**Survey drone for field research teams**

**Who and why**
- An environmental research institute builds drones for its own field teams and partner groups, 50 a year.
- They film and measure slopes, dams and forests that people cannot safely reach. They service the craft themselves.

**What it is**
- An electric multirotor drone with a steadied camera that zooms, sees heat and measures range.

**Flight targets**
- Carries 3.3 kg of camera, sensing and safety equipment.
- Take-off mass under 25 kg, the limit of the teams' flight permit.
- Hovers for 0.4 hours on 2.4 kW.
- Peak lift at least twice its weight, for gusts.
- Camera turns 140° to each side, and tilts from 20° up to straight down. The horizon stays level when the craft banks 35°.
- Senses obstacles ahead, abeam and behind.

**Safety**
- After losing one motor or one whole battery supply, it still lands under control.
- With all power gone, it comes down at 7.5 m/s or less.
- Landings at 1.5 m/s leave no damage.
- The pilot can tell front from back by eye.

**Size and handling**
- At most 2.0 m across when ready to fly.
- Stands in a van space 1.1 m square and 1.0 m high.
- Made ready from that state without tools.

**Must fit**
- The teams' chargers: 12-cell lithium packs, 44.4 V.
- Their other instruments, which clamp to two parallel 12 mm round rails, 164 mm between centres.

**Environment**
- Dry weather.

**Maker**
- A small-series machine shop. It has no composite lay-up, and no moulds are to be made.

---

**What the brief asks of the structure**

I plan for 20 kg, or 196 N. The cases that size the parts are:
- full thrust of 128 N at each arm end;
- a 10 g parachute opening, about 2 kN over four lines;
- a landing at 1.5 m/s, ½ × 20 × 1.5² = 22.5 J.

**1. Eight rotors on four arms**

Losing one whole supply rules out the simpler layouts. A flat six fits 2.0 m with 660 mm propellers, but half of it is three rotors, which cannot hold heading. A flat eight at 2.0 m takes propellers of at most 550 mm. It would need about 15% less ideal power, but it has eight arms to unfold and lock.

I put two opposed rotors on each of four arms. One supply feeds the four upper motors and the other the four lower. Either set is a complete quadcopter with both spin directions. It lifts about 256 N, 1.3 times the weight.

With 660 mm propellers the craft spans 1.77 m. Ideal hover power is 196^1.5 / √(2 × 1.225 × 1.37 m²) = 1.5 kW, so 2.4 kW requires 62% overall efficiency.

**2. Arms that thrust closes**

Fixed arms miss the van space. Arms that swing sideways on upright pins would put the thrust moment into pin and latch. Mine fold down 80° on a level pin under the joint, so thrust presses the joint faces together.

- The moment is 128 N × 393 mm = 50 N·m. The faces meet up to 49.5 mm above the pin, so they carry 1.0 kN.
- A hand screw, 62 mm above the pin, holds the arm's weight: 4.5 N·m / 62 mm = 73 N, or 0.73 kN at a 10 g parachute opening.
- Disc springs pull the pin's head onto friction washers with 2.7 kN. At a friction of 0.29 this gives 2,700 × 0.29 × (3.9 + 5.0) mm = 7 N·m, so the arm stays where it is put.
- The arm is 30 × 1.5 mm tube in 6061. At the collar's end the stress is 128 N × 340 mm / 912 mm³ = 48 MPa.

The propellers are turned nearly crosswise before folding. Left along the arms, they would reach the floor. Folded, the craft is about 975 mm square.

**3. Motors that close their own pod**

The two motor bases close one 74 mm bore, and the controllers sit between them. Aluminium bars lead the controllers' heat into the bases. I buy frameless motor parts and make the base, bell and shaft.

At full thrust a rotor needs roughly 900 W at an expected 3,300 rpm, or 2.6 N·m. The motor gives 2.1 continuously and 4.2 at peak, so full thrust is for seconds. Hover needs about 2.6 × 196 / 512 = 1.0 N·m. Two 6800 bearings carry the 64 N of thrust. Their spacer and the base's shoulders are both held to 11.5 mm within a 0.02 mm band, so the retaining screw does not load the balls.

**4. A two-deck frame on springy legs**

Two 2.5 mm plates, 60 mm apart, hold the arm blocks and leg sockets between them. The decks and the 28 × 2 mm legs are 7075, because they must spring back after a landing. I estimate 48 J before they take a set. The skids stand 660 mm apart.

**5. Two separate supplies**

Two 12.5 Ah packs hold 2 × 44.4 × 12.5 = 1,110 Wh. Hover for 0.4 h takes 960 Wh, or 86%. Each pack has its own plug, 150 A fuse, switch module and distribution board. Hover draws 27 A from each, or 54 A from one alone; a board is rated at 120 A. Two flight controllers, each with its own inertial units, share the motor buses and the outside sensors through a hub. A hard-wired stop line opens both switches.

**6. Camera under the belly**

The camera hangs from the two payload rails. A floating plate on four silicone dampers isolates it: 4 × 2.2 N/mm under about 1.5 kg swings at 12 Hz.

Three hollow-shaft motors turn it, and the cables run through their bores. The travel is 160° each way in pan, 45° each way in roll, and 30° up to 90° down in tilt. A brass weight balances the camera. If its 0.8 kg sits 3 mm off the tilt axis, that takes 0.024 N·m of the motor's 0.25.

**7. Sensors that look past the craft**

- The lidar stands on a forward boom, ahead of the skid ends. The propeller discs lie outside its 70° view.
- Two cameras on stalks look aft, each turned 45° outward and seeing 130°, with their lens centres 11.5 mm above the pack tops. Pointed straight aft, they would stop 90 − 65 = 25° short of abeam.
- The compass stands on a mast, 156 mm above the packs and away from their current.
- Red lights in front and green behind show the heading.

**8. A parachute beside the left leg**

The packs fill the roof, so the canister stands at the side, about 45 mm from the upper propellers' tips. I keep it at 64 mm diameter to hold that gap, which limits the canopy to a drag area of 7.6 m². Descent is √(2 × 196 / (1.225 × 7.6)) = 6.5 m/s, or 6.7 if the craft comes out at 21 kg. The launcher has its own cell and fall sensor. As it fires, it sets off a 110 dB siren, which hangs under the canister's plate and has a cell of its own. Four lines run to eyes on the arm blocks, so the craft hangs level.

**Making 50 a year**

- Decks, trays and flat brackets: laser-cut plate, with critical holes drilled in jigs.
- Arm blocks, fittings, pods, leg sockets and yoke: milled 6061. Inside corners are rounded for the cutter.
- Motor bases, bells, shafts and pins: turned. Hinge pins, lock screws and motor shafts are then hardened and ground.
- Arms, legs, rails, mast and boom: sawn from stock tube.
- Covers, stalks, boom joints and camera housing: PA12 powder prints, which need no mould.
- Bought: propellers, packs, controllers, cameras, gimbal motors, parachute, siren, bearings, dampers and fasteners.

**Cables**

Each arm's power and bus cables run inside its tube, through 26 mm bores at the joint. A loop inside the frame pays out as the arm folds. Sensor leads pass through 8 mm ways in stalks, mast and boom, wide enough for their plugs.

**Assembly**

1. Fit arm blocks, leg sockets and boards to the lower deck, then close it with the upper deck and its electronics.
2. Add belly, rails and legs.
3. Pin on the finished arms with their motors.
4. Bolt on the canister with its siren; its gussets share the left leg's bolts.
5. Lower the canopy with its nose, stalks and mast.
6. Add boom, gimbal, battery tray and packs.
7. Fit the propellers last.

For service, the canopy's leads unplug through the roof opening under the battery tray. The computer is behind a belly hatch, which opens once the gimbal is off.

**Check against the brief**

One need is missed: the model that follows has no catches on its arm hinges. I call for them below, and they hold up its release.

- Equipment, 3.3 kg: to be weighed; gimbal, boom and canister are estimated at 3.3 kg together, within the 20 kg.
- Take-off mass under 25 kg: met at an estimated 20 kg; to be weighed.
- Hover 0.4 h on 2.4 kW: to be tested; it rests on the 62% efficiency.
- Peak lift twice the weight: 512 / 196 = 2.6; to be tested on a thrust stand.
- Zoom, heat and range: met; the camera holds a 30× zoom block, a 640 × 512 thermal core and a laser rangefinder. How steady its picture is remains to be tested in flight.
- Camera travel: met; 160° each way against 140° in pan, and 30° up to 90° down against 20° up to 90° down in tilt. In a 35° bank, keeping the horizon level takes at most 35° of the 45° in roll, whichever way the camera looks. A sideways view towards the low side then stops 35 − 30 = 5° short of level. To close that gap, the tilt motor's end stop must move to 35° up, and the camera's clearance there be worked out.
- Obstacle sensing: to be tested in flight. The lidar sees 35° to each side of forward. Cameras pointed straight aft would see 65° to each side of it and leave 80° on each side blind. Turned 45° outward, each sees to 45 + 65 = 110° from aft, past abeam, and 65 − 45 = 20° across aft, so the two overlap there. Canister and propellers lie below the lens centres and hide part of the view downward. The mast and the parachute lines over the canister each hide a strip from one camera, which the other sees. Between ahead and abeam, 180 − 35 − 110 = 35° on each side stays blind, which the pilot must watch. This stays open: either a further sensor goes on each side, or the institute agrees to fly without.
- One motor or one supply lost: to be tested; at least 1.3 times the weight remains.
- Descent without power: 6.5 to 6.7 m/s against 7.5; to be tested.
- Landing at 1.5 m/s: to be tested; 22.5 J against an estimated 48 J.
- Front told from back: lights fitted; range to be tested.
- Across, 2.0 m: met at 1.77 m.
- Van space: met at about 975 mm square and 903 mm high, against 1,100 and 1,000 mm.
- No tools: met; four hand screws. The arm catches called for below must open by hand too.
- Chargers and rails: met; 12-cell packs, 12 mm rails 164 mm apart. Other instruments take the gimbal's place on the rails.
- Dry weather: met; covers are vented and motors open, so it must not fly in rain.
- Shop limits: met; no lay-up and no moulds.
- 50 a year: not shown; the machine hours per craft have to be worked out.

**Weak spots still open**

- A parachute landing brings about 420 J, far beyond the legs. The craft is damaged, and anyone it strikes can be badly hurt. The siren therefore sounds as the launcher fires, so that people below can step clear. From 60 m up, its 110 dB arrives as 110 − 20 × log 60 = 74 dB; whether people hear it in time is to be tested. The institute must also be asked how it will keep people out from under the craft.
- If a supply fails after 0.4 h, the other pack holds about 75 Wh, under two minutes of hover. The height and distance from which it can still land in that time have to be worked out, and the low-charge alarm set to match.
- At a friction of 0.2, the hinge holds 4.8 N·m against the arm's 4.5. Oil or a knock could then drop the arm on a hand. Oil can bring the friction down to 0.1, where holding takes 4.5 / (0.1 × 0.0089) = 5,100 N, more than these disc springs can give. Each joint therefore needs a catch that keeps the arm up, with its lock screw out, until the user has hold of it. Its form and its room beside the lugs, clear of the folding arm, have to be worked out, and its grip tested with worn, oily washers and knocks.
- Boom and canister pull the centre of mass an estimated 12 mm off centre, which the motors must trim.
- A leg crosses the camera's view straight abeam, and the boom with its lidar stands just above level in its view ahead. Whether their surveys allow that is a question for the field teams.

design.py (build123d, millimetres) builds the pieces and their assembly, and ends with product, the parts list, where each made piece names the folder of its shop programs. Part 1 of 4:

FILE: design.py
"""Coaxial eight-rotor survey drone: folding arms, three-axis camera gimbal, forward sensor boom, parachute."""
import functools
import math
from collections import namedtuple

from build123d import *


LOW = (Align.CENTER, Align.CENTER, Align.MIN)
CUT = Mode.SUBTRACT
UP, DOWN, FORE, AFT, LEFT, RIGHT = (0, 0, 1), (0, 0, -1), (1, 0, 0), (-1, 0, 0), (0, 1, 0), (0, -1, 0)
PITCH = {2.2: 0.99, 2.5: 0.45, 2.9: 1.305, 3: 0.5, 4: 0.7, 5: 0.8, 8: 1.25, 12: 0.75}
CLEAR = {2.2: 2.5, 2.5: 2.9, 2.9: 3.3, 3: 3.4, 4: 4.5, 5: 5.5}
PILOT = {2.2: 1.7, 2.9: 2.3}
Drilled = namedtuple("Drilled", "at along d depth tap sink ream", defaults=(False, 0, False))


def sin(degrees):
    return math.sin(math.radians(degrees))


def cos(degrees):
    return math.cos(math.radians(degrees))


def turned(u, v, angle):
    return u * cos(angle) - v * sin(angle), u * sin(angle) + v * cos(angle)


def four(u, v):
    return [(u, v), (-u, v), (-u, -v), (u, -v)]


def ring(radius, angles):
    return [turned(radius, 0, a) for a in angles]


def facing(at, way):
    return Location(Plane(at, z_dir=way))


# ---------------------------------------------------------------- centre frame (z = 0 under the lower deck)
DECK_HEIGHT = 531
PLATE, THIN_PLATE, THICK_PLATE, DECK_GAP = 2.5, 2, 3, 60
FLOOR, CEILING, DECK_TOP = PLATE, PLATE + DECK_GAP, 2 * PLATE + DECK_GAP
DECK_HALF, DECK_CORNER, NOSE_NOTCH = 120, 143, 60
UPPER_SIZE, EAR_WIDTH, ACCESS = 176, 50, 56
ARM_ANGLES = (-45, 45, 135, -135)  # front right, front left, rear left, rear right
ROOT_SCREWS = [(r, t) for r in (119, 136) for t in (-17, 17)]
LEG_SCREWS = [(x, y) for x in (-11, 11) for y in (84, 96)]
DECK_POSTS, DECK_POST_D = four(82, 26), 7
TRAY_POSTS, TRAY_POST_D = four(31, 77), 10
DECK_CABLE_HOLES, DECK_CABLE_D = four(48, 68), 20
BOARD_SIZE, BOARD_CORNER, BOARD_EAR, BOARD_T, BOARD_SCREWS, SLEEVES = 90, 56, (66, 22), 2, four(14, 39), (8, 20)
BOARD_LEVELS = (FLOOR + SLEEVES[0], FLOOR + sum(SLEEVES) + BOARD_T)
POWER_PINS, POWER_PITCH, CONVERTER_PINS, ARM_BUS = 45.5, 7.2, 34, (40, 13.5)  # the boards' XT60, converter and CAN sockets
FEED_X, FEED_Y, FEED_D, FEED_HOLE, FEED_WINDOW = 56, 8, 8, 5.8, (16, 32)  # 16 mm2 leads rise from each board into its power module
POWER_MODULE, POWER_MODULE_X, POWER_EAR_T, FEED_SLEEVE = (44, 44, 18), 70, 3, (11, 10)
FUSE, FUSE_BODY, FUSE_PITCH = (12, 41, 1), (16, 8), 30  # BF1
MODULE, MODULE_SCREWS, UNIT_FOOT = (44, 22, 14), [(-15, 0), (15, 0)], 3  # converter, radio, receiver and camera board
CONVERTER_X, RADIO_AT, RECEIVER_AT = 50, (0, 65), (-72, -53)
JUNCTION, JUNCTION_AT, JUNCTION_SCREWS = (50, 30, 16), (0, -64), [(-14, 0), (14, 0)]  # the signal hub
GH_SOCKET, PORT_ROW, PORT_Z = (4.6, 8.4, 4), 9.5, 10
TOP_PORTS = [(x, PORT_ROW) for x in (-15, -9, -3, 3, 15)] + [(-9, -PORT_ROW), (9, -PORT_ROW)]
END_PORTS, SIDE_PORTS = [(-1, -5), (-1, 1), (-1, 11), (1, -2)], (-17, 17)
LOOP_LEGS, LOOP_REACH = (81, 104.5), 41  # the arm cables' service loops
COMPUTER, COMPUTER_SCREWS = (60, 60, 20), four(25, 12)
AVIONICS_SIZE, AVIONICS_DAMPERS = 88, four(38, 38)
CONTROLLER, CONTROLLER_Y = (60, 36, 22), 21
DAMPER_D, DAMPER_H, DAMPER_END = 14, 10, 3  # hollow silicone balls, as they sit under load
AVIONICS_Z = DECK_TOP + DAMPER_H

# ---------------------------------------------------------------- covers: rows of (z, front, back, side, corner)
WALL, COVER_R, COVER_HALF, COVER_SIDE, ROOF = 2, 7, 104, 106, 114
CANOPY_ROWS = [(FLOOR, COVER_HALF, COVER_HALF, COVER_SIDE, 128), (70, COVER_HALF, COVER_HALF, COVER_SIDE, 128),
               (99, COVER_HALF, COVER_HALF, 124, 138), (ROOF, COVER_HALF, COVER_HALF, 124, 138)]
BELLY_FLOOR = -34
BELLY_ROWS = [(BELLY_FLOOR, 88, 84, 67, 96), (-19, COVER_HALF, 96, 86, 118), (-4, COVER_HALF, COVER_HALF, COVER_SIDE, 128),
              (0, COVER_HALF, COVER_HALF, COVER_SIDE, 128)]
CANOPY_SCREWS, BELLY_SCREWS = four(97, 25), four(77, 38)
BUTTRESS_W, BUTTRESS_Y, PEG_Y, PEG_D, CLINCH_HOLE = 26, 98, 101.5, 5, 4.2  # behind the stalks and the mast
NOSE_ROWS = [(COVER_HALF, 57, -19, 105, 14), (116, 56, -18, 98, 24), (130, 51, -15, 82, 32), (142, 42, -9, 64, 30),
             (151, 29, 0, 46, 20), (156, 13, 11, 31, 9)]  # x, half width, bottom, top, corner radius
NOSE_SCREWS = [(y, z) for y in (-50, 50) for z in (15, 55)]
STAY_X, STAY_PLATE, STAY_PLATE_AT = 119, (24, 48), (70, 45)
STAY_SCREWS, STAY_HOLE = [(-7, -6), (-7, 17)], (-8, -19)
BUTTON_AT, VENT_LEVELS = (30, 99), (22, 30, 38, 46, 54)
BLADE_FOOT, BLADE_LEAN, BLADE_SIZE, BLADE_SCREWS = (66, 82), 38, (10, 22, 66), (0, 14)
ROOF_OPENING, PLUG_OPENING = (128, 176), (188, 24)  # the battery tray covers the first; every lead of the canopy unplugs there
HATCH, HATCH_X, HATCH_SCREWS, HATCH_LUG = (112, 100), 12, four(50, 44), (12, 7.5)  # under computer and converter
LEAD_WAY_D = 8  # wide enough for a four-pole JST GH plug
SIDE_PANEL, NOSE_SEAM_Z, SEAM_W, SEAM_DEPTH = (-34, 34, 73, 96), 62, 1, 0.6

# ---------------------------------------------------------------- packs
TRAY_Z, PAD_T = ROOF + 2, 1.5
PACK, PACK_GAP = (184, 123, 78), 26
TRAY_TOP = TRAY_Z + THICK_PLATE
PACK_Z, PACK_Y = TRAY_TOP + PAD_T, (PACK_GAP + PACK[1]) / 2
STRAP_X, STRAP_W, STRAP_T = 66, 18, 1
STOP, STOP_SCREWS, STOP_SINK = (7.5, 40, 8), [(0, -13), (0, 13)], 3  # a block at each end of each pack, with its screw heads sunk clear of it
STOP_X = (PACK[0] + STOP[0]) / 2 + 0.5
SOCKET_X, SOCKET, SOCKET_EARS, PLUG_H, PLUG_RING, PLUG_LEADS = 78, (26, 20, 28), 16, 35, (18, 24), (-8, 5)
PACK_LEAD_X, PACK_BOSS = 17, (16, 22, 24)

# ---------------------------------------------------------------- stalks and mast: rows of (z, x0, x1, y0, y1)
STALK_X, STALK_SCREWS = 48, (18, 56)
STALK_ROWS = [(10, 37, 59, COVER_SIDE, 122), (45, 37, 59, 120, 143), (90, 38, 58, 144, 166), (114, 39, 58, 162, 183),
              (140, 55, 73, 177, 195), (171, 71, 89, 188, 206)]
STALK_STUB = ((48, 170, 108), (44, 197, 124))
STALK_WAY = [(STALK_X, 96, 33), (STALK_X, 122, 33), (STALK_X, 155, 90), (STALK_X, 173, 114), (80, 197, 166), (80, 197, 174)]
EYE_AT, EYE_TURN, EYE_BASE_T = (85, 197, 174), 45, 4  # turned outward from aft, the cameras see past abeam
HOOD_ROWS = [(0, -33, 33, 20), (28, -26, 31.5, 19.5), (60, -33, 29.5, 18.5), (66, -16, 28, 17.5), (69, 0, 24, 14)]  # z, back, front, half width
HOOD_SCREWS, HOOD_SEAM_Z = [(25, -6), (25, 6), (-26, 0)], 30
EYE_SCREWS, EYE_LENS_Z, EYE_MOUTH = [(12, -9), (12, 9)], 36, 28
MAST_AT, MAST_D, MAST_WALL, MAST_FOOT, MAST_LENGTH = (-55, -166), 10, 1, 120, 226
BRACKET_X, BRACKET_SCREWS, LEVER_Z = -52, (26, 60), 138
BRACKET_ROWS = [(20, -60, -44, -121, -COVER_SIDE), (77, -62, -46, -146, -127), (116, -63, -47, -174, -156)]
BRACKET_WAY = [(BRACKET_X, -96, 40), (BRACKET_X, -121, 40), (-54, -137, 77), (*MAST_AT, 113), (*MAST_AT, MAST_FOOT + 6)]
MAST_SOCKET_DEPTH, MAST_HEAD_H, ANTENNA_SPIGOT = 8, 17, 7
KEY_D, KEY_LEVELS, DOG_D, DOG_L = 3.1, (3.5, 13), 2.5, 1  # two set screws and the lever's dog point enter holes, and fix the compass's heading
# Turned pieces are half sections of (diameter, z) or (diameter, z, chamfer).
MAST_HEAD = [(10.1, 0, 0.3), (18, 0, 1), (18, 6), (28, 8), (28, MAST_HEAD_H, 1), (10.1, MAST_HEAD_H, 0.3), (10.1, MAST_HEAD_H - ANTENNA_SPIGOT - 0.5),
             (LEAD_WAY_D, MAST_HEAD_H - ANTENNA_SPIGOT - 0.5), (LEAD_WAY_D, MAST_SOCKET_DEPTH), (10.1, MAST_SOCKET_DEPTH)]

# ---------------------------------------------------------------- arms (X along the tube from the joint face)
ROOT_R, ROOT_Z, DIHEDRAL, ARM_LENGTH = 158, 32, 5, 393
ROOT_BACK, ROOT_W, HEEL_X = 112, 48, -11
PIN_Z, PIN_D, LUG_R, KNUCKLE_R = 31, 6, 7, 6.5
FOLD = 80  # the arms swing down once their lock screws are out, with their blades crosswise, and stop 20 mm before the legs
TONGUE_W, TONGUE_ROOT, CORNER_R = 24, 18.5, 5.2
BUSH_D, BUSH_L, FRICTION_D, FRICTION_T, DISC_PACK_H = 8, 8, 13, 1, 8.4
FORK_HALF = TONGUE_W / 2 + FRICTION_T
FORK = (-FORK_HALF, FORK_HALF + 0.2)
PIN_HEAD_D, PIN_HEAD_H, PIN_KEY, PIN_KEY_Y, KEY_SLOT = 10, 12, (2, 14), 22.5, (2.5, 3.5)  # a spring pin through the head keeps the pin from turning
FITTED_HOLE, ROOT_BOLT_X = 4.1, 20  # a close M4 bolt at each end of the tube sets the motors upright
LOCK_BORE, CABLE_MOUTH = 6.05, 28
TUBE_D, TUBE_WALL, TUBE_BORE, CABLE_BORE, TUBE_START = 30, 1.5, 30.1, 26, 12
COLLAR_D, COLLAR_START, COLLAR_END, COLLAR_CHAMFER = 36, 30, 53, 5
CLAMP_W, CLAMP_LOW, CLAMP_Z, CLAMP_XS = 14, -27.5, -23, (36.5, 47)
SLIT, SAW_D, SAW_AT = 1.5, 50, (44, -36)
ROOT_POCKET, ROOT_POCKET_AT, ROOT_POCKET_DEPTH = (24, 26), (-25, 3), 6
RING_X, RING_W, RING_EYE_D = 182, 15, 4
# The pin's head slides in one lug. Disc springs draw it, with 2.7 kN, onto the tongue and its two friction washers: 7 N m against the arm's 4.5
PIN_SHANK = FORK_HALF + ROOT_W / 2 + DISC_PACK_H - 1
HINGE_PIN = [(0, PIN_HEAD_H), (PIN_HEAD_D - 0.04, PIN_HEAD_H, 0.5), (PIN_HEAD_D - 0.04, 0, 0.3), (5.96, 0), (5.96, -PIN_SHANK, 0.5), (3.8, -PIN_SHANK),
             (3.8, -PIN_SHANK - 1.5), (5, -PIN_SHANK - 1.5), (5, -PIN_SHANK - 9, 0.6), (0, -PIN_SHANK - 9)]
LOCK_SHANK = 36.5
LOCK_SCREW = [(0, 8), (13, 8, 0.6), (13, 0, 0.6), (5.95, 0), (5.95, -LOCK_SHANK, 0.5), (3.8, -LOCK_SHANK), (3.8, -LOCK_SHANK - 1.5),
              (5, -LOCK_SHANK - 1.5), (5, -ROOT_W + 1, 0.6), (0, -ROOT_W + 1)]
LOCK_RING, LOCK_GROOVE = (4, 1), (4.35, -5.5, -4)  # an O-ring drags in the lug, so that the screw cannot shake loose

# ---------------------------------------------------------------- pods, and motors (z = 0 on the pod's end face)
POD_D, POD_BORE, POD_HALF = 80, 74, 20
PAD_X, PAD_W, SOCKET_END, SOCKET_D, SOCKET_FLAT, TUBE_SEAT, CROSS_BOLT_X = -44, 38, -77, 35, 17, -42, -60
TUBE_LENGTH = ARM_LENGTH + TUBE_SEAT - TUBE_START
POD_ANGLES, POD_SCREW_Z, SCALLOP_D, SCALLOP_H, SCALLOP_DEPTH = (60, 120, 240, 300), 15.5, 32, 16, 1.5
WINDOW, LENS, LENS_T, LENS_BACK = (30, 12), (40, 18), 2.5, 34
LIGHT_BOARD, LIGHT_LEAD_Z = (28, 10.5, 1), 3
MOTOR_D, SPIGOT, SPIGOT_BORE, FLANGE_T, TOWER_D, TOWER_TOP, STATOR_Z = 82, 9, 63, 5, 26, 24, 12
BEARING_BORE, BEARING_D, BEARING_SEAT, BEARING_W, BEARING_LEVELS = 10, 19, 18.99, 5, (2.5, 19)  # 6800, a light press in its seat
SEAT_LOW, SEAT_HIGH = BEARING_LEVELS[0] + BEARING_W, BEARING_LEVELS[1]
BEARING_SPAN, SPAN_BAND = SEAT_HIGH - SEAT_LOW, 0.02  # shoulders and spacer match within the bearings' end play, so the retainer does not load the balls
MOTOR_BASE = [(17, SEAT_LOW), (BEARING_SEAT, SEAT_LOW), (BEARING_SEAT, BEARING_LEVELS[0], 0.3), (SPIGOT_BORE, BEARING_LEVELS[0]), (SPIGOT_BORE, -SPIGOT, 0.3),
              (POD_BORE - 0.06, -SPIGOT, 0.5), (POD_BORE - 0.06, 0), (MOTOR_D, 0, 0.3), (MOTOR_D, FLANGE_T, 0.3), (30, FLANGE_T), (30, STATOR_Z),
              (TOWER_D - 0.04, STATOR_Z), (TOWER_D - 0.04, TOWER_TOP, 0.5), (BEARING_SEAT, TOWER_TOP, 0.3), (BEARING_SEAT, SEAT_HIGH), (17, SEAT_HIGH)]
FIN_SLOT_Z, FIN_SLOT_H, FIN_SLOT_R, LEAD_HOLE_X, LEAD_HOLE_D = 1.5, 2, 38, -25, 10
ESC_SCREWS = ring(34.25, (90, 210, 330))
TRANSISTORS, TRANSISTOR_H = (-8, 19), 2.3  # the middle of each of the controller's two rows
BRIDGE, HEAT_PAD_T = (24, 6, 8), 1.2  # a bar and a pad lead each row's heat into the motor base
BELL_LOW, BELL_WEB, BELL_TOP, BOSS_TOP, MAGNET_TOP = 7, 26, 28, 31, 23
BELL = [(BEARING_BORE, BELL_WEB, 0.3), (78, BELL_WEB), (78, MAGNET_TOP), (80, MAGNET_TOP), (80, BELL_LOW), (MOTOR_D, BELL_LOW),
        (MOTOR_D, BELL_TOP, 1), (32, BELL_TOP), (32, BOSS_TOP, 0.5), (BEARING_BORE, BOSS_TOP, 0.3)]
VENTS, VENT_R, VENT_W, VENT_ARC = 6, 27.5, 12, 22
SHAFT_END, PILOT_D = BEARING_LEVELS[0] + 0.3, 13
SHAFT = [(0, SHAFT_END), (BEARING_BORE, SHAFT_END, 0.4), (BEARING_BORE, BELL_WEB), (BEARING_BORE + 0.03, BELL_WEB), (BEARING_BORE + 0.03, BOSS_TOP),
         (PILOT_D - 0.05, BOSS_TOP), (PILOT_D - 0.05, BOSS_TOP + 3, 0.5), (0, BOSS_TOP + 3)]
RETAINER_T = 2
PROP_D, PROP_PITCH, HUB, PROP_SCREWS = 660, 198, (72, 26, 7), ring(10, (45, 135, 225, 315))  # four M3 on a 20 circle
BLADE_ROOT = [(30, 8, 16, 6, 0), (42, 8, 16, 6, 0), (54, 14, 44, 6, 14), (70, 19, 60, 6, 21)]  # radius, lead, chord, thickness, angle
BLADE_SPAN = [(120, 18, 53, 5), (172, 16, 42, 4), (224, 13, 32, 3), (277, 10, 24, 2.2), (PROP_D / 2 - 0.3, 6, 16, 1.4)]
SPINS = (1, -1, -1, 1, 1, -1, -1, 1)  # seen from above; upper, then lower, for each arm
PROP_ANGLES = (-18, 7, 17, -7, -18, 7, 17, -7)

# ---------------------------------------------------------------- landing gear (Z up the leg from the skid's axis)
TRACK, SKID_Z, SPLAY = 660, 15, 20
LEG_D, LEG_WALL, LEG_FOOT, LEG_LENGTH = 28, 2, 5, 597  # in 7075, legs and decks spring back from a landing at 2 m/s
SKID_D, SKID_WALL, SKID_LENGTH = 25, 1.5, 636
CAP_D, CAP_LENGTH, CAP_END = 30, 48, 7
MOUTH, LEG_BORE, LEG_BOSS_R, LEG_BOSS_H, LEG_BOLTS = 554, 28.1, 19, 46, (12, 31)
LEG_BLOCK_Y, LEG_WINDOW = (77, 112), (83, 98, 16, 49)
BRACE_W, BRACE_REACH, BRACE_HEIGHT, BRACE_BAR, BRACE_BOLTS, SKID_SCREWS = 12, 64, 72, 4, (27, 46), (24, 47)
LEG_PLUG_D, LEG_PLUG_ENDS = 23.8, (19, 54)  # keeps the brace bolts from crushing the tube
BRACE_IN, BRACE_LOW = LEG_D / 2 + 3.5, SKID_D / 2 + 5

# ---------------------------------------------------------------- rails, gimbal and camera
RAIL_D, RAIL_WALL, RAIL_Y, RAIL_Z, RAIL_ENDS = 12, 1, 82, -36, (-72, 98)
HANGER_X, HANGER_Y, RAIL_RING_R, CLAMP_T, RAIL_SLIT, EAR_REACH, EAR_HALF, EAR_SCREW = 55, 114, 9.5, 8, 2, 17, 6, 13
GIMBAL_X, GIMBAL_Z, PAN, TILT = -10, -178, -24, 21  # the camera hangs low enough to roll 45 degrees at any tilt
CAMERA_AHEAD, ROLL_Y = 30, -7  # the camera stands ahead of the pan axis and beside the roll axis, which balances both
CARRIER_Z, CARRIER, CARRIER_SCREWS, GIMBAL_DAMPERS, FLOAT_PLATE = -53, (84, 150), four(34, 68), four(29, 36), (72, 86)
FLOAT_Z = CARRIER_Z + THIN_PLATE + DAMPER_H
GM_D, GM_H, GM_BORE, GM_SCREWS, PAN_SPACER_H = 46, 21, 11, ring(10, (45, 135, 225, 315)), 6
LINK_T, LINK_W, LINK_POCKET, LINK_FLOOR, LINK_GROOVE, POST_SCREW_Y = 10, 26, 33, 3.5, 7, 8.5
PAN_FACE = FLOAT_Z - PAN_SPACER_H - GM_H - GIMBAL_Z
YOKE_T, YOKE_H, YOKE_BACK, YOKE_NOSE, YOKE_LEFT, YOKE_CABLE_X = 8, 22, -96, 12, 76, -42
POST_X = YOKE_BACK - YOKE_T - GM_H
CAMERA_W, CAMERA_H, CAMERA_R, CAMERA_BACK, CAMERA_FRONT, BEZEL_T = 144, 66, 9, -55, 60, 4
CAMERA_HUB, HUB_SCREWS = (54, 50, 5), four(21, 18)
YOKE_RIGHT = -CAMERA_W / 2 - CAMERA_HUB[2] - GM_H
ZOOM_Y, RANGE_Y, THERMAL_Y, RANGE_Z, MODULE_FOOT = -38, 17, 53, 11, -25
WINDOWS = {"Zoom window": (46, [(ZOOM_Y, 0)]), "Range window": (10, [(RANGE_Y, RANGE_Z), (RANGE_Y, -RANGE_Z)]), "Thermal window": (18, [(THERMAL_Y, 0)])}
CAMERA_SCREWS = [(-20, ZOOM_Y), (30, ZOOM_Y), (20, RANGE_Y), (40, RANGE_Y), (24, THERMAL_Y), (42, THERMAL_Y)]
CAMERA_BOARD_AT, TRIM_AT, TRIM = (-38, 15), (-39, 51), (25, 20, 40)  # the weight balances the camera about the tilt axis
TRIM_SCREWS = [(-6, 0), (6, 0)]
CAMERA_FEET = (CAMERA_SCREWS + [(CAMERA_BOARD_AT[0], CAMERA_BOARD_AT[1] + y) for y, _ in MODULE_SCREWS]
               + [(TRIM_AT[0] + x, TRIM_AT[1]) for x, _ in TRIM_SCREWS])
BEZEL_TABS, BEZEL_SCREW_X = (-4, 33), 55
CAMERA_BACK_WALL, CAMERA_BACK_R = 3, 8
SIDE_VENTS, FLOOR_VENTS, VENT_SLOT = (33, 38, 43, 48), (-42, -37, -32), (2.4, 22)
FAN, FAN_AT, FAN_SCREWS = (25, 7), (15, 13), four(10, 10)  # it draws air from the vents over the modules

# ---------------------------------------------------------------- boom and its sensor (the right half)
KNEE, BOOM_TOE, BOOM_DIP = (120, -RAIL_Y, RAIL_Z), 23, 27
BOOM_D, BOOM_WALL, BOOM_START, BOOM_END, BOOM_SOCKET, BOOM_CLIP_AT = 20, 1, 9, 192, 20, 90
ELBOW_START, ELBOW_D = 70, 25
SENSOR_AT, SENSOR_BOSS_Y = (374, 0, -119), 32
SENSOR_ROWS = [(-36, 17), (-10, 27), (17, 31), (37, 32), (50, 31)]  # x from the trunnions, radius
PLATFORM_Z, PLATFORM, PLATFORM_X, PLATFORM_SCREWS = -156, (40, 120), 370, [(-14, -5), (-14, 5)]
DRUM_D, DRUM_Y, CHEEK_Y, CRADLE_SCREW_X = 40, -46, 48, 10

# ---------------------------------------------------------------- parachute canister
CAN_Y, CAN_D, CAN_WALL, CAN_LOW, CAN_LENGTH = 233, 64, 1, -62, 252
CAN_BORE = CAN_D - 2 * CAN_WALL
CAN_PLATE_T, CAN_RING_D, CAN_ANGLES, CAN_ROD_R, CAN_ROD_L = 6, 82, range(30, 360, 60), 36, 160
CAN_SCREWS = [(x, HANGER_Y) for x in (-38, -27, 27, 38)]
CAN_POST, CAN_SCREW_Z, CAN_BASE_H, CAN_CUP = (8, 42), -34, 34, (55, 1.5)
GUSSET_T, GUSSET_SCREWS, GUSSET_Y, GUSSET_TOP = 8, (127, 180, 197), (120, 203), 44  # two gussets lead the launch's recoil into the leg socket
TRIGGER_ANGLE, TRIGGER_Z, TRIGGER_HOLE, TRIGGER_LEAD = 240, -48, 9, (-47, 12)  # its plug goes in from outside; its lead lies in a notch of the canopy
SIREN, SIREN_AT, SIREN_SCREWS = (36, 30, 20), (-36, -83), [(-2, 0), (12, 0)]  # under the canister plate, facing down
CAN_PLUG, LID_RING, LID_GROOVE = CAN_BORE - 0.3, (58, 2), (58.9, -5.7, -3)  # an O-ring holds the lid until the parachute throws it off
CAN_MOUTH, CAN_LEAD_IN = CAN_BORE + 1, 1.5  # a cone in the tube's mouth squeezes that ring without cutting it
BRIDLE_D, BRIDLE_Y, LID_D = 3, -18, 70
ANCHOR_R, ANCHOR, ANCHOR_HOOP = ROOT_SCREWS[-1][0], (9, 44, 2), (8, 4)  # the craft hangs level from an eye on each root block
CAN_BASE = [(0, 0), (CAN_PLUG, 0, 0.5), (CAN_PLUG, CAN_BASE_H, 0.5), (CAN_CUP[0], CAN_BASE_H, 0.3), CAN_CUP, (0, CAN_CUP[1])]
CAN_LID = [(0, 2), (LID_D, 2, 0.6), (LID_D, 0), (CAN_PLUG, 0), (CAN_PLUG, LID_GROOVE[2]), LID_GROOVE[::2], LID_GROOVE[:2], (CAN_PLUG, LID_GROOVE[1]),
           (CAN_PLUG, -8, 0.6), (55, -8), (55, 0), (0, 0)]


# ================================================================ features
def rod(start, end, d, mode=Mode.ADD):
    way = Vector(end) - Vector(start)
    with Locations(facing(start, way)):
        Cylinder(d / 2, way.length, align=LOW, mode=mode)


def slab(x0, x1, y0, y1, z0, z1, mode=Mode.ADD, at=Location()):
    with Locations(at * Pos((x0 + x1) / 2, (y0 + y1) / 2, (z0 + z1) / 2)):
        Box(abs(x1 - x0), abs(y1 - y0), abs(z1 - z0), mode=mode)


def drill(holes, run_out=3):
    """Plain, tapped and countersunk holes. A tapped one is drilled run_out pitches deeper, unless it goes "through"."""
    for hole in holes:
        with Locations(facing(hole.at, hole.along)):
            Cylinder(hole.d / 2, hole.depth, align=LOW, mode=CUT)
            if hole.tap is True and run_out:
                Cylinder((hole.d - PITCH[hole.d]) / 2, hole.depth + run_out * PITCH[hole.d], align=LOW, mode=CUT)
            if hole.sink:
                Cone(hole.sink / 2, hole.d / 2, (hole.sink - hole.d) / 2, align=LOW, mode=CUT)


def holes(spots, d):
    with Locations(*spots):
        Circle(d / 2, mode=CUT)


def corners(sketch, inside):
    """The inside corners of an outline, or its outside ones."""
    face = sketch.face()
    filled = lambda v: sum(face.is_inside(Vector(v) + Vector(*turned(0.2, 0, a))) for a in range(3, 360, 15))
    return [v for v in face.vertices() if (filled(v) > 13 if inside else filled(v) < 11)]


def chamfered(section):
    """A half section as (radius, z) corners, with its chamfers cut."""
    points = [Vector(p[0] / 2, p[1]) for p in section]
    outline = []
    for k, (p, here) in enumerate(zip(section, points)):
        sides = (points[k - 1], points[(k + 1) % len(points)])
        outline += [here + (side - here).normalized() * p[2] for side in sides] if len(p) > 2 else [here]
    return [(p.X, p.Y) for p in outline]


def shape(points, plane=Plane.XY, radius=0):
    with BuildSketch(plane) as sketch:
        with BuildLine():
            Polyline(*points, close=True)
        make_face()
        if radius:
            fillet(sketch.vertices(), radius)
    return sketch.sketch


def spin(section):
    revolve(shape(chamfered(section), Plane.XZ), Axis.Z)


def sleeve(bore, d, length):
    return [(bore, 0), (d, 0), (d, length), (bore, length)]


def octagon(front, back, side, corner):
    c = corner * math.sqrt(2)
    return [(front, front - c), (front, c - front), (c - side, side), (side - c, side), (-back, c - back), (-back, back - c), (side - c, -side), (c - side, -side)]


def cover(rows, wall=0):
    return [shape(octagon(*(size - wall for size in sizes)), Plane.XY.offset(z), COVER_R - wall) for z, *sizes in rows]


def oblong(u0, u1, v0, v1, radius, plane=Plane.XY):
    return shape([(u0, v0), (u1, v0), (u1, v1), (u0, v1)], plane, radius)


def channel(points, d):
    """A cable way through a printed piece."""
    path = bent_path(points)
    with BuildSketch(Plane(points[0], z_dir=Vector(points[1]) - Vector(points[0]))) as mouth:
        Circle(d / 2)
    sweep(mouth.sketch, path, mode=CUT)


def bends(points, radius):
    """For each corner of a run: where its arc starts, its middle and where it ends, each with the direction there."""
    points = [Vector(p) for p in points]
    for before, corner, after in zip(points, points[1:], points[2:]):
        come, go = (corner - before).normalized(), (after - corner).normalized()
        half = come.get_angle(go) / 2
        reach, inward = radius * sin(half) / cos(half), (go - come).normalized()
        yield (corner - come * reach, come), (corner + inward * radius * (1 / cos(half) - 1), (come + go).normalized()), (corner + go * reach, go)


def bent_path(points, radius=10):
    with BuildLine() as path:
        here = points[0]
        for (start, _), (middle, _), (end, _) in bends(points, radius):
            Line(here, start)
            ThreePointArc(start, middle, end)
            here = end
        Line(here, points[-1])
    return path.wire()


LUG_W, LUG_L, LUG_DROP = 11, 9, 6


def split_lug(at, bore, slit_from, slit_to):
    """Under a printed collar whose axis is X: the lug, its slit and the hole for the screw that draws it shut."""
    drop = bore / 2 + LUG_DROP
    slab(-LUG_L / 2, LUG_L / 2, -LUG_W / 2, LUG_W / 2, -drop - 4, -bore / 2 - 0.3, at=at)
    slab(slit_from, slit_to, -SLIT / 2, SLIT / 2, -drop - 4, -bore / 2 + 1, CUT, at)
    rod((at * Pos(0, -LUG_W / 2, -drop)).position, (at * Pos(0, LUG_W / 2, -drop)).position, CLEAR[3], CUT)


# ================================================================ centre frame
ROOT_HOLES = [turned(r, t, a) for a in ARM_ANGLES for r, t in ROOT_SCREWS]
LEG_HOLES = [turned(x, y, a) for a in (0, 180) for x, y in LEG_SCREWS]
UNDER_DECK_HOLES = COMPUTER_SCREWS + [(CONVERTER_X, x) for x, _ in MODULE_SCREWS]
ON_DECK_HOLES = ([(RADIO_AT[0] + x, RADIO_AT[1]) for x, _ in MODULE_SCREWS] + [(RECEIVER_AT[0], RECEIVER_AT[1] + x) for x, _ in MODULE_SCREWS]
                 + [(JUNCTION_AT[0] + x, JUNCTION_AT[1]) for x, _ in JUNCTION_SCREWS])
CONTROLLER_HOLES = [(x, side * CONTROLLER_Y) for side in (1, -1) for x, _ in MODULE_SCREWS]
BUTTRESSES = [(STALK_X - 3, 1), (STALK_X - 3, -1), (BRACKET_X + 7, -1)]
LOWER_DECK_DRILLING, UPPER_DECK_DRILLING = ([Drilled((*p, 0), UP, CLINCH_HOLE, PLATE) for p in spots] for spots in (BELLY_SCREWS + UNDER_DECK_HOLES, ON_DECK_HOLES))
STOP_HOLES = [(x, y + v) for x, y in four(STOP_X, PACK_Y) for _, v in STOP_SCREWS]
TRAY_DRILLING = ([Drilled((*p, THICK_PLATE), DOWN, CLEAR[3], THICK_PLATE, sink=6.7) for p in TRAY_POSTS]
                 + [Drilled((*p, THICK_PLATE), DOWN, 2.5, THICK_PLATE, "through") for p in STOP_HOLES])


def make_lower_deck():
    with BuildPart() as deck:
        with BuildSketch() as outline:
            Polygon(*octagon(DECK_HALF, DECK_HALF, DECK_HALF, DECK_CORNER), align=None)
            with Locations((DECK_HALF, 0), (-DECK_HALF, 0)):
                Rectangle(2 * (DECK_HALF - COVER_HALF), 2 * NOSE_NOTCH, mode=CUT)
            with Locations((0, DECK_HALF), (0, -DECK_HALF)):
                Rectangle(2 * LEG_BOSS_R + 2, 2 * (DECK_HALF - LEG_BLOCK_Y[1] + 2), mode=CUT)
            fillet(outline.vertices(), 2)
            holes(ROOT_HOLES + LEG_HOLES + CAN_SCREWS + four(HANGER_X, HANGER_Y), CLEAR[4])
            holes(DECK_POSTS + BOARD_SCREWS + CANOPY_SCREWS, CLEAR[3])
            holes(DECK_CABLE_HOLES, DECK_CABLE_D)
            holes([(x, side * PEG_Y) for x, side in BUTTRESSES], PEG_D + 0.6)
        extrude(amount=PLATE)
        drill(LOWER_DECK_DRILLING)
    return deck.part


def make_upper_deck():
    with BuildPart() as deck:
        with BuildSketch() as outline:
            Rectangle(UPPER_SIZE, UPPER_SIZE)
            Rectangle(2 * LEG_BOSS_R, 2 * (COVER_SIDE - 5))
            for angle in ARM_ANGLES[:2]:
                Rectangle(2 * DECK_CORNER, EAR_WIDTH, rotation=angle)
            fillet(outline.vertices(), 2)
            RectangleRounded(ACCESS, ACCESS, 8, mode=CUT)
            with Locations((FEED_X, 0), (-FEED_X, 0)):
                RectangleRounded(*FEED_WINDOW, 6, mode=CUT)
            holes(ROOT_HOLES + LEG_HOLES, CLEAR[4])
            holes(DECK_POSTS + TRAY_POSTS + AVIONICS_DAMPERS, CLEAR[3])
            holes(DECK_CABLE_HOLES, DECK_CABLE_D)
        extrude(amount=PLATE)
        drill(UPPER_DECK_DRILLING)
    return deck.part


def make_avionics_tray():
    with BuildPart() as tray:
        with BuildSketch():
            RectangleRounded(AVIONICS_SIZE, AVIONICS_SIZE, 6)
            holes(AVIONICS_DAMPERS + CONTROLLER_HOLES, CLEAR[3])
            holes([(0, CONTROLLER_Y), (0, -CONTROLLER_Y)], 16)
        extrude(amount=THIN_PLATE)
    return tray.part


def post_section(d, length):
    return [(0, 0), (d, 0, 0.4), (d, length, 0.4), (0, length)]


def post_taps(length):
    return [Drilled((0, 0, 0), UP, 3, 8, True), Drilled((0, 0, length), DOWN, 3, 8, True)]


DECK_POST, TRAY_POST = (DECK_POST_D, DECK_GAP), (TRAY_POST_D, TRAY_Z - DECK_TOP)


def make_post(d, length):
    with BuildPart() as post:
        spin(post_section(d, length))
        drill(post_taps(length))
    return post.part


def make_turned(section):
    with BuildPart() as piece:
        spin(section)
    return piece.part


LOW_SLEEVE, HIGH_SLEEVE = (sleeve(CLEAR[3], 7, length) for length in SLEEVES)


def board_outline(inset=0):
    """An octagon, with an ear for the two feed leads."""
    half, (reach, ear) = BOARD_SIZE / 2 - inset, (size - inset for size in BOARD_EAR)
    return [(half, -ear), (reach, -ear), (reach, ear), (half, ear), *octagon(half, half, half, BOARD_CORNER - inset)[1:], (half, half - (BOARD_CORNER - inset) * math.sqrt(2))]


def make_power_board():
    with BuildPart() as board:
        with BuildSketch() as outline:
            Polygon(*board_outline(), align=None)
            fillet(outline.vertices(), 1)
            holes(BOARD_SCREWS, 3.2)
            holes([(FEED_X, FEED_Y), (FEED_X, -FEED_Y)], FEED_HOLE)
        extrude(amount=BOARD_T)
    return board.part


def unit_taps(spots, z=0, way=UP, depth=7):
    return [Drilled((*p, z), way, 3, depth, True) for p in spots]


def screw_wells(spots, height):
    return [Drilled((*p, height), DOWN, d, depth) for p in spots for d, depth in ((6.6, height - UNIT_FOOT), (CLEAR[3], height))]


def make_unit(size, screws, from_lid=False):
    # A cased electronic unit with a ribbed lid, screwed on from below or through wells in its lid
    length, width, height = size
    with BuildPart() as unit:
        extrude(oblong(-length / 2, length / 2, -width / 2, width / 2, 2), height)
        with Locations((0, 0, height)), GridLocations(6, 1, int(length // 6) - 1, 1):
            Box(2.5, width - 6, 3, mode=CUT)
        drill(screw_wells(screws, height) if from_lid else unit_taps(screws), 0)
    return unit.part


def make_signal_hub():
    length, width, height = JUNCTION
    narrow, wide, deep = GH_SOCKET
    with BuildPart() as hub:
        extrude(oblong(-length / 2, length / 2, -width / 2, width / 2, 1), height)
        with Locations(*[(*p, height) for p in TOP_PORTS]):
            Box(narrow, wide, 2 * deep, mode=CUT)
        with Locations(*[(end * length / 2, y, PORT_Z) for end, y in END_PORTS]):
            Box(2 * deep, narrow, wide, mode=CUT)
        with Locations(*[(x, -width / 2, PORT_Z) for x in SIDE_PORTS]):
            Box(narrow, 2 * deep, wide, mode=CUT)
        drill(screw_wells(JUNCTION_SCREWS, height))
    return hub.part


FUSE_TAPS = [Drilled((FEED_X, side * FUSE_PITCH / 2, POWER_MODULE[2]), DOWN, 5, 8, True) for side in (1, -1)]
SOCKET_TAPS = unit_taps([(SOCKET_X, SOCKET_EARS), (SOCKET_X, -SOCKET_EARS)], POWER_MODULE[2], DOWN)


def make_power_module():
    # Socket and fuse stand on it; two insulated bullet sockets reach down through the deck for the board's leads
    length, width, height = POWER_MODULE
    post_x, post_y = DECK_POSTS[0]
    with BuildPart() as module:
        extrude(oblong(POWER_MODULE_X - length / 2, POWER_MODULE_X + length / 2, -width / 2, width / 2, 2), height)
        extrude(oblong(post_x - 4.5, post_x + 4.5, -post_y - 4.5, post_y + 4.5, 3), POWER_EAR_T)
        for side in (1, -1):
            rod((FEED_X, side * FEED_Y, 0), (FEED_X, side * FEED_Y, -FEED_SLEEVE[1]), FEED_SLEEVE[0])
        drill([*FUSE_TAPS, *SOCKET_TAPS, *(Drilled((post_x, side * post_y, 0), UP, CLEAR[3], POWER_EAR_T) for side in (1, -1))], 0)
    return module.part


def make_fuse():
    with BuildPart() as fuse:
        with BuildSketch():
            RectangleRounded(*FUSE[:2], 3)
            holes([(0, FUSE_PITCH / 2), (0, -FUSE_PITCH / 2)], CLEAR[5])
        extrude(amount=FUSE[2])
        Box(FUSE[0], *FUSE_BODY, align=LOW)
    return fuse.part


DAMPER_TAPS = unit_taps([(0, 0)], depth=DAMPER_END) + unit_taps([(0, 0)], DAMPER_H, DOWN, DAMPER_END)


def make_damper():
    with BuildPart() as damper:
        with Locations((0, 0, DAMPER_H / 2)):
            Sphere(DAMPER_D / 2)
            Box(DAMPER_D, DAMPER_D, DAMPER_H, mode=Mode.INTERSECT)
            Cylinder(DAMPER_D / 2 - 1.5, DAMPER_H - 2 * DAMPER_END, mode=CUT)
        drill(DAMPER_TAPS, 0)
    return damper.part


# ================================================================ covers
BLADES = [Pos(-COVER_HALF, side * BLADE_FOOT[0], BLADE_FOOT[1]) * Rot(-side * BLADE_LEAN, 0, 0) for side in (-1, 1)]
BLADE_TAPS = [Drilled((0, 0, z), AFT, 3, 7, True) for z in BLADE_SCREWS]
BLADE_LEAD = sum(BLADE_SCREWS) / 2
WALL_SCREWS = [(STALK_X, side, z) for side in (1, -1) for z in STALK_SCREWS] + [(BRACKET_X, -1, z) for z in BRACKET_SCREWS]
WALL_SCREW_SINK = 3


def side_panel():
    """A shallow recess in the canopy's flare, over the leg."""
    (low, *_, inner, _), (high, *_, outer, _) = CANOPY_ROWS[1:3]
    slope = Vector(0, outer - inner, high - low)
    x0, x1, z0, z1 = SIDE_PANEL
    return oblong(x0, x1, *(slope.length * (z - low) / (high - low) for z in (z0, z1)), 5, Plane((0, inner, low), FORE, Vector(FORE).cross(slope)))


def make_canopy():
    room = [(FLOOR - 1, *CANOPY_ROWS[0][1:]), *CANOPY_ROWS[1:-1], (ROOF - WALL, *CANOPY_ROWS[-1][1:])]
    with BuildPart() as canopy:
        loft(cover(CANOPY_ROWS), ruled=True)
        loft(cover(room, WALL), ruled=True, mode=CUT)
        for angle in ARM_ANGLES:
            slab(ROOT_BACK - 6, ROOT_R, -EAR_WIDTH / 2 - 0.5, EAR_WIDTH / 2 + 0.5, 0, DECK_TOP + 3, CUT, Rot(0, 0, angle))
        for angle in (0, 180):
            slab(-LEG_BOSS_R - 0.6, LEG_BOSS_R + 0.6, COVER_SIDE - 4, COVER_SIDE + 4, 0, CEILING + 1, CUT, Rot(0, 0, angle))
        for x, y in CANOPY_SCREWS:
            slab(x - math.copysign(4.5, x), math.copysign(COVER_HALF - 1, x), y - 4.5, y + 4.5, FLOOR, FLOOR + 9)
        for x, side in BUTTRESSES:
            slab(x - BUTTRESS_W / 2, x + BUTTRESS_W / 2, side * BUTTRESS_Y, side * (COVER_SIDE - 0.5), FLOOR, ROOF - 1)
            rod((x, side * PEG_Y, FLOOR), (x, side * PEG_Y, 0.3), PEG_D)
        drill(Drilled((*p, FLOOR), UP, 4, 7.5) for p in CANOPY_SCREWS)
        for length, width in (ROOF_OPENING, PLUG_OPENING):
            extrude(oblong(-length / 2, length / 2, -width / 2, width / 2, 3, Plane.XY.offset(ROOF)), WALL, dir=DOWN, mode=CUT)
        for angle in (0, 180):
            extrude(Rot(0, 0, angle) * side_panel(), SEAM_DEPTH, both=True, mode=CUT)
        extrude(oblong(-34, 34, 14, 84, 10, Plane.YZ.offset(COVER_HALF)), WALL, both=True, mode=CUT)
        drill(Drilled((COVER_HALF, y, z), AFT, CLEAR[2.9], WALL) for y, z in NOSE_SCREWS)
        for z in VENT_LEVELS:
            extrude(oblong(-30, 30, z - 1.5, z + 1.5, 1.4, Plane.YZ.offset(-COVER_HALF)), WALL, both=True, mode=CUT)
        drill([Drilled((-COVER_HALF, *BUTTON_AT), FORE, BUTTON_D + 0.3, WALL)])
        drill(Drilled((blade * Pos(0, 0, z)).position, FORE, CLEAR[3], WALL) for blade in BLADES for z in (*BLADE_SCREWS, BLADE_LEAD))
        drill(Drilled((x, side * BUTTRESS_Y, z), (0, side, 0), d, depth) for x, side, z in WALL_SCREWS for d, depth in ((CLEAR[2.9], 10), (6.2, WALL_SCREW_SINK)))
        drill(Drilled((STALK_X, side * BUTTRESS_Y, STALK_WAY[0][2]), (0, side, 0), LEAD_WAY_D, 10) for side in (1, -1))
        drill([Drilled((BRACKET_X, -BUTTRESS_Y, BRACKET_WAY[0][2]), RIGHT, LEAD_WAY_D, 10)])
        extrude(oblong(TRIGGER_LEAD[0] - 2.5, TRIGGER_LEAD[0] + 2.5, -5, TRIGGER_LEAD[1] + 2.5, 2, Plane.XZ.offset(-COVER_SIDE)), WALL, both=True, mode=CUT)
    return canopy.part


def nose_sections(rows, wall=0):
    return [oblong(wall - half, half - wall, low + wall, high - wall, radius - wall, Plane.YZ.offset(x)) for x, half, low, high, radius in rows]


def inner_nose(wall):
    return [(x - wall * k / (len(NOSE_ROWS) - 1), *rest) for k, (x, *rest) in enumerate(NOSE_ROWS)]


def make_nose():
    with BuildPart() as nose:
        loft(nose_sections(NOSE_ROWS))
        slab(COVER_HALF, 2 * COVER_HALF, -COVER_SIDE, COVER_SIDE, NOSE_SEAM_Z, NOSE_SEAM_Z + SEAM_W, CUT)
        loft(nose_sections(inner_nose(SEAM_DEPTH), SEAM_DEPTH))
        for side in (1, -1):
            slab(COVER_HALF + 2, STAY_X, side * 48, side * 67, 33, 68)
        loft(nose_sections(inner_nose(WALL), WALL), mode=CUT)
        for y, z in NOSE_SCREWS:
            slab(COVER_HALF, COVER_HALF + 10, y - math.copysign(4, y), math.copysign(55.5, y), z - 4, z + 4)
        drill(Drilled((COVER_HALF, y, z), FORE, PILOT[2.9], 9) for y, z in NOSE_SCREWS)
        drill(Drilled((STAY_X, side * (STAY_PLATE_AT[0] + y), STAY_PLATE_AT[1] + z), AFT, PILOT[2.9], 9) for side in (1, -1) for y, z in STAY_SCREWS)
    return nose.part


def make_stay_plate():
    with BuildPart() as plate:
        with BuildSketch():
            RectangleRounded(*STAY_PLATE, 2)
            holes([*STAY_SCREWS, STAY_HOLE], CLEAR[3])
        extrude(amount=THIN_PLATE)
    return plate.part


BOOM = Pos(KNEE) * Rot(0, 0, BOOM_TOE) * Rot(0, BOOM_DIP, 0)


def along_boom(distance, rise=0):
    return (BOOM * Pos(distance, 0, rise)).position


BOOM_CABLE_ENTRY = [(62, -60, -12), (84, -92, -15), along_boom(-26)]


def hatch_outline(gap=0):
    return oblong(-HATCH[0] / 2 - gap, HATCH[0] / 2 + gap, -HATCH[1] / 2 - gap, HATCH[1] / 2 + gap, 5 + gap)


def make_belly():
    room = [(BELLY_FLOOR + WALL, *(size + 2 for size in BELLY_ROWS[0][1:])), *BELLY_ROWS[1:-1], (1, *BELLY_ROWS[-1][1:])]
    with BuildPart() as belly:
        loft(cover(BELLY_ROWS), ruled=True)
        loft(cover(room, WALL + 0.8), ruled=True, mode=CUT)
        for x, y in BELLY_SCREWS:
            rod((x, y, BELLY_FLOOR + 1), (x, y, 0), 10)
        drill(Drilled((*p, BELLY_FLOOR), UP, d, depth) for p in BELLY_SCREWS for d, depth in ((6.6, -BELLY_FLOOR - 3), (CLEAR[3], -BELLY_FLOOR)))
        extrude(Pos(HATCH_X, 0, BELLY_FLOOR) * hatch_outline(0.3), WALL, dir=UP, mode=CUT)
        with Locations((HATCH_X, 0, BELLY_FLOOR + WALL)):
            with Locations(*[(x + math.copysign(2, x), y + math.copysign(2, y)) for x, y in HATCH_SCREWS]):
                Box(HATCH_LUG[0] + 4, HATCH_LUG[0] + 4, HATCH_LUG[1], align=LOW)
        drill(Drilled((HATCH_X + x, y, BELLY_FLOOR + WALL), UP, 4, HATCH_LUG[1]) for x, y in HATCH_SCREWS)
        drill(Drilled((*p, BELLY_FLOOR), UP, 6.6, -BELLY_FLOOR) for p in CANOPY_SCREWS)
        rod(*BOOM_CABLE_ENTRY[:2], LEAD_WAY_D, CUT)
    return belly.part


def make_belly_hatch():
    with BuildPart() as hatch:
        with BuildSketch():
            add(hatch_outline())
            holes(HATCH_SCREWS, CLEAR[3])
            holes([(GIMBAL_X - HATCH_X, 0)], GM_BORE + 3)
            with Locations((GIMBAL_X - HATCH_X, 0)), GridLocations(6, 50, 7, 2):
                SlotOverall(*VENT_SLOT[::-1], rotation=90, mode=CUT)
        extrude(amount=WALL)
    return hatch.part


def make_blade_antenna():
    thick, wide, long = BLADE_SIZE
    with BuildPart() as antenna:
        loft([oblong(-thick, 0, -wide / 2, wide / 2, 3, Plane.XY.offset(-8)), oblong(-thick + 2, 0, 3 - wide / 2, wide / 2 - 3, 3, Plane.XY.offset(long - 8))])
        drill(BLADE_TAPS, 0)
    return antenna.part


BUTTON_D, BUTTON_DEPTH = 12, 19
BUTTON = [(0, -BUTTON_DEPTH), (10, -BUTTON_DEPTH), (10, -12), (BUTTON_D, -12), (BUTTON_D, 0), (15, 0), (15, 2, 0.8), (9, 2), (9, 3.5, 0.5), (0, 3.5)]


def make_button_nut():
    with BuildPart() as nut:
        extrude(shape(ring(8, range(0, 360, 60))), 2.5)
        drill([Drilled((0, 0, 0), UP, BUTTON_D, 2.5)])
    return nut.part


# ================================================================ packs
def make_battery_tray():
    """The gap between the packs is open at both ends, for the plugs and so that the straps slip on."""
    half = PACK_GAP / 2 + PACK[1]
    with BuildPart() as tray:
        with BuildSketch() as outline:
            Rectangle(PACK[0], 2 * half)
            with Locations((0, PACK_Y), (0, -PACK_Y)):
                Rectangle(2 * STOP_X + STOP[0], STOP[1])
            with Locations((PACK[0] / 2, 0), (-PACK[0] / 2, 0)):
                Rectangle(PACK[0] - 2 * STRAP_X + STRAP_W + 6, PACK_GAP, mode=CUT)
            fillet(outline.vertices(), 2.5)
            with Locations(*[(0, side * y) for side in (1, -1) for y in (41, 108)]):
                RectangleRounded(100, 36, 8, mode=CUT)
        extrude(amount=THICK_PLATE)
        drill(TRAY_DRILLING)
    return tray.part

def make_pack_stop():
    with BuildPart() as stop:
        Box(*STOP, align=LOW)
        chamfer(stop.edges().filter_by(Axis.Y).group_by(Axis.Z)[-1], 0.4)
        drill(Drilled((*p, STOP[2]), DOWN, d, depth) for p in STOP_SCREWS for d, depth in ((5, STOP_SINK), (CLEAR[2.5], STOP[2])))
    return stop.part


def make_battery_pad():
    with BuildPart() as pad:
        with BuildSketch():
            RectangleRounded(PACK[0] - 6, PACK[1] - 6, 5)
            RectangleRounded(PACK[0] - 76, PACK[1] - 26, 8, mode=CUT)
        extrude(amount=PAD_T)
    return pad.part


def make_pack():
    """Its leads leave a boss on the inner side."""
    with BuildPart() as pack:
        Box(*PACK, align=LOW)
        fillet(pack.edges(), 1.5)
        slab(PACK_LEAD_X - PACK_BOSS[0] / 2, PACK_LEAD_X + PACK_BOSS[0] / 2, PACK[1] / 2, PACK[1] / 2 + PACK_BOSS[1], 4, PACK_BOSS[2])
    return pack.part


def make_strap():
    low, half = -PAD_T - THICK_PLATE, PACK[1] / 2
    with BuildPart() as strap:
        extrude(oblong(-half - STRAP_T, half + STRAP_T, low - STRAP_T, PACK[2] + STRAP_T, STRAP_T, Plane.YZ), STRAP_W / 2, both=True)
        slab(-STRAP_W, STRAP_W, -half, half, low, PACK[2], CUT)
        extrude(oblong(-STRAP_W / 2 - 3, STRAP_W / 2 + 3, -14, 14, 2, Plane.XY.offset(PACK[2])), 5)  # the buckle
    return strap.part


def make_battery_socket():
    with BuildPart() as socket:
        Box(*SOCKET, align=LOW)
        extrude(oblong(-5, 5, -SOCKET_EARS - 4.5, SOCKET_EARS + 4.5, 3), UNIT_FOOT)
        drill(Drilled((0, y, 0), UP, CLEAR[3], UNIT_FOOT) for y in (SOCKET_EARS, -SOCKET_EARS))
        for x in (6, -6):
            rod((x, 0, SOCKET[2]), (x, 0, SOCKET[2] + 8), 7)
    return socket.part


def make_battery_plug():
    """Its live contacts lie recessed; a finger enters its ring from the open end of the gap between the packs."""
    (hole, outside), end = PLUG_RING, SOCKET[0] / 2
    eye = (end - 2, 0, PLUG_H + hole / 2 + 1)
    with BuildPart() as plug:
        extrude(oblong(-end, end, -SOCKET[1] / 2, SOCKET[1] / 2, 2), PLUG_H)
        rod(eye, Vector(eye) - Vector(4, 0, 0), outside)
        drill([Drilled(eye, AFT, hole, 4), *(Drilled((x, 0, 0), UP, 7, 9) for x in (6, -6))])
    return plug.part


def grommet(bore, hole, wall, lip=3):
    return [(bore, -1), (hole + lip, -1), (hole + lip, 0), (hole, 0), (hole, wall), (hole + lip, wall), (hole + lip, wall + 1), (bore, wall + 1)]


# ================================================================ stalks, red cameras and mast
def limb(rows, radius):
    return [oblong(*sizes, radius, Plane.XY.offset(z)) for z, *sizes in rows]


def wall_foot(x, side, width, levels, reach):
    """A foot on the canopy's side, with a web out to its strut."""
    low, high = levels[0] - 6, levels[1] + 6
    slab(x - width / 2, x + width / 2, side * COVER_SIDE, side * (COVER_SIDE + 4), low, high)
    extrude(shape([(side * y, z) for y, z in ((COVER_SIDE, low), (COVER_SIDE + 10, low), (reach, high), (COVER_SIDE, high))], Plane.YZ.offset(x)), 5, both=True)
    drill(Drilled((x, side * COVER_SIDE, z), (0, side, 0), PILOT[2.9], 9) for z in levels)


def hood_section(z, back, front, half, wall=0):
    with BuildSketch(Plane.XY.offset(z)) as section:
        with Locations(((back + front) / 2, 0)):
            Rectangle(front - back - 2 * wall, 2 * (half - wall))
        ends = section.vertices().group_by(Axis.X)
        fillet(ends[-1], 0.8 * half - wall)
        fillet(section.vertices().group_by(Axis.X)[0], 0.45 * half - wall)
    return section.sketch


def make_stalk(side):
    """The left one, or its mirror image."""
    x, y, z = EYE_AT
    with BuildPart() as stalk:
        loft(limb(STALK_ROWS, 6), ruled=True)
        rod(*STALK_STUB, 12)
        extrude(Pos(EYE_AT) * Rot(0, 0, -EYE_TURN) * hood_section(*HOOD_ROWS[0]), EYE_BASE_T, dir=DOWN)
        wall_foot(STALK_X, 1, 20, STALK_SCREWS, 138)
        channel(STALK_WAY, LEAD_WAY_D)
        drill(Drilled((x + u, y + v, z), DOWN, CLEAR[2.2], EYE_BASE_T) for u, v in (turned(*p, -EYE_TURN) for p in HOOD_SCREWS))
        drill(Drilled((x + u, y + v, z), DOWN, CLEAR[3], EYE_BASE_T) for u, v in (turned(*p, -EYE_TURN) for p in EYE_SCREWS))
        if side < 0:
            mirror(about=Plane.XZ, mode=Mode.REPLACE)
    return stalk.part


def make_hood():
    room = [*HOOD_ROWS[:2], (HOOD_ROWS[2][0] - 1, *HOOD_ROWS[2][1:]), (HOOD_ROWS[3][0] - 1.5, *HOOD_ROWS[3][1:])]
    with BuildPart() as hood:
        loft([hood_section(*row) for row in HOOD_ROWS], ruled=True)
        slab(-20, 40, -30, 30, HOOD_SEAM_Z, HOOD_SEAM_Z + SEAM_W, CUT)
        loft([hood_section(*row, SEAM_DEPTH) for row in HOOD_ROWS[1:3]], ruled=True)
        loft([hood_section(*row, WALL) for row in room], ruled=True, mode=CUT)
        slab(21.5, 30, -9, 9, 0, 8)
        slab(-30.5, -22.5, -4, 4, 0, 8)
        drill(Drilled((*p, 0), UP, PILOT[2.2], 7) for p in HOOD_SCREWS)
        drill([Drilled((-20, 0, EYE_LENS_Z), AFT, EYE_MOUTH, 15)])
    return hood.part


def make_avoid_camera():
    with BuildPart() as camera:
        extrude(oblong(-10, 18, -14, 14, 3), EYE_LENS_Z + 14)
        rod((-10, 0, EYE_LENS_Z), (-22, 0, EYE_LENS_Z), 15)
        drill(unit_taps(EYE_SCREWS), 0)
    return camera.part


LEVER_BOSS = MAST_AT[0] - 13


def make_mast_bracket():
    x, y = MAST_AT
    with BuildPart() as bracket:
        loft(limb(BRACKET_ROWS, 3), ruled=True)
        rod((x, y, MAST_FOOT - 8), (x, y, LEVER_Z + 6), 19)
        rod((x, y, LEVER_Z), (x, y, LEVER_Z + 18), 14)
        rod((x, y, LEVER_Z), (LEVER_BOSS, y, LEVER_Z), 11)
        wall_foot(BRACKET_X, -1, 12, BRACKET_SCREWS, 130)
        drill([Drilled((x, y, MAST_FOOT), UP, MAST_D + 0.2, 40), Drilled((LEVER_BOSS, y, LEVER_Z), FORE, 5, 10)])
        channel(BRACKET_WAY, LEAD_WAY_D)
    return bracket.part


def make_mast_lever():
    with BuildPart() as lever:
        spin([(0, -DOG_L), (DOG_D, -DOG_L, 0.3), (DOG_D, 0), (4, 0, 0.4), (4, 11), (11, 11), (11, 27, 1.5), (0, 27)])
        extrude(oblong(-26, 0, -4, 4, 2, Plane.XY.offset(23)), 7)
    return lever.part


def make_tube(d, wall, length, drilling=()):
    with BuildPart() as tube:
        with BuildSketch():
            Circle(d / 2)
            Circle(d / 2 - wall, mode=CUT)
        extrude(amount=length)
        drill(drilling)
    return tube.part


MAST_DRILLING = [Drilled((-MAST_D / 2, 0, z), FORE, d, MAST_WALL + 1)
                 for z, d in ((LEVER_Z - MAST_FOOT, DOG_D + 0.1), (MAST_LENGTH - MAST_SOCKET_DEPTH + KEY_LEVELS[0], KEY_D))]
MAST_HEAD_TAPS = [Drilled((-d / 2, 0, z), FORE, 3, (d - MAST_D) / 2 + 0.5, "through") for d, z in zip((18, 28), KEY_LEVELS)]


def make_mast_head():
    with BuildPart() as head:
        spin(MAST_HEAD)
        drill(MAST_HEAD_TAPS)
    return head.part


def make_satellite_antenna():
    with BuildPart() as antenna:
        spin([(0, -ANTENNA_SPIGOT), (MAST_D, -ANTENNA_SPIGOT, 0.6), (MAST_D, 0), (25, 0), (25, 17, 2), (0, 17)])
        drill([Drilled((-MAST_D / 2, 0, KEY_LEVELS[1] - MAST_HEAD_H), FORE, KEY_D, MAST_WALL)])
    return antenna.part
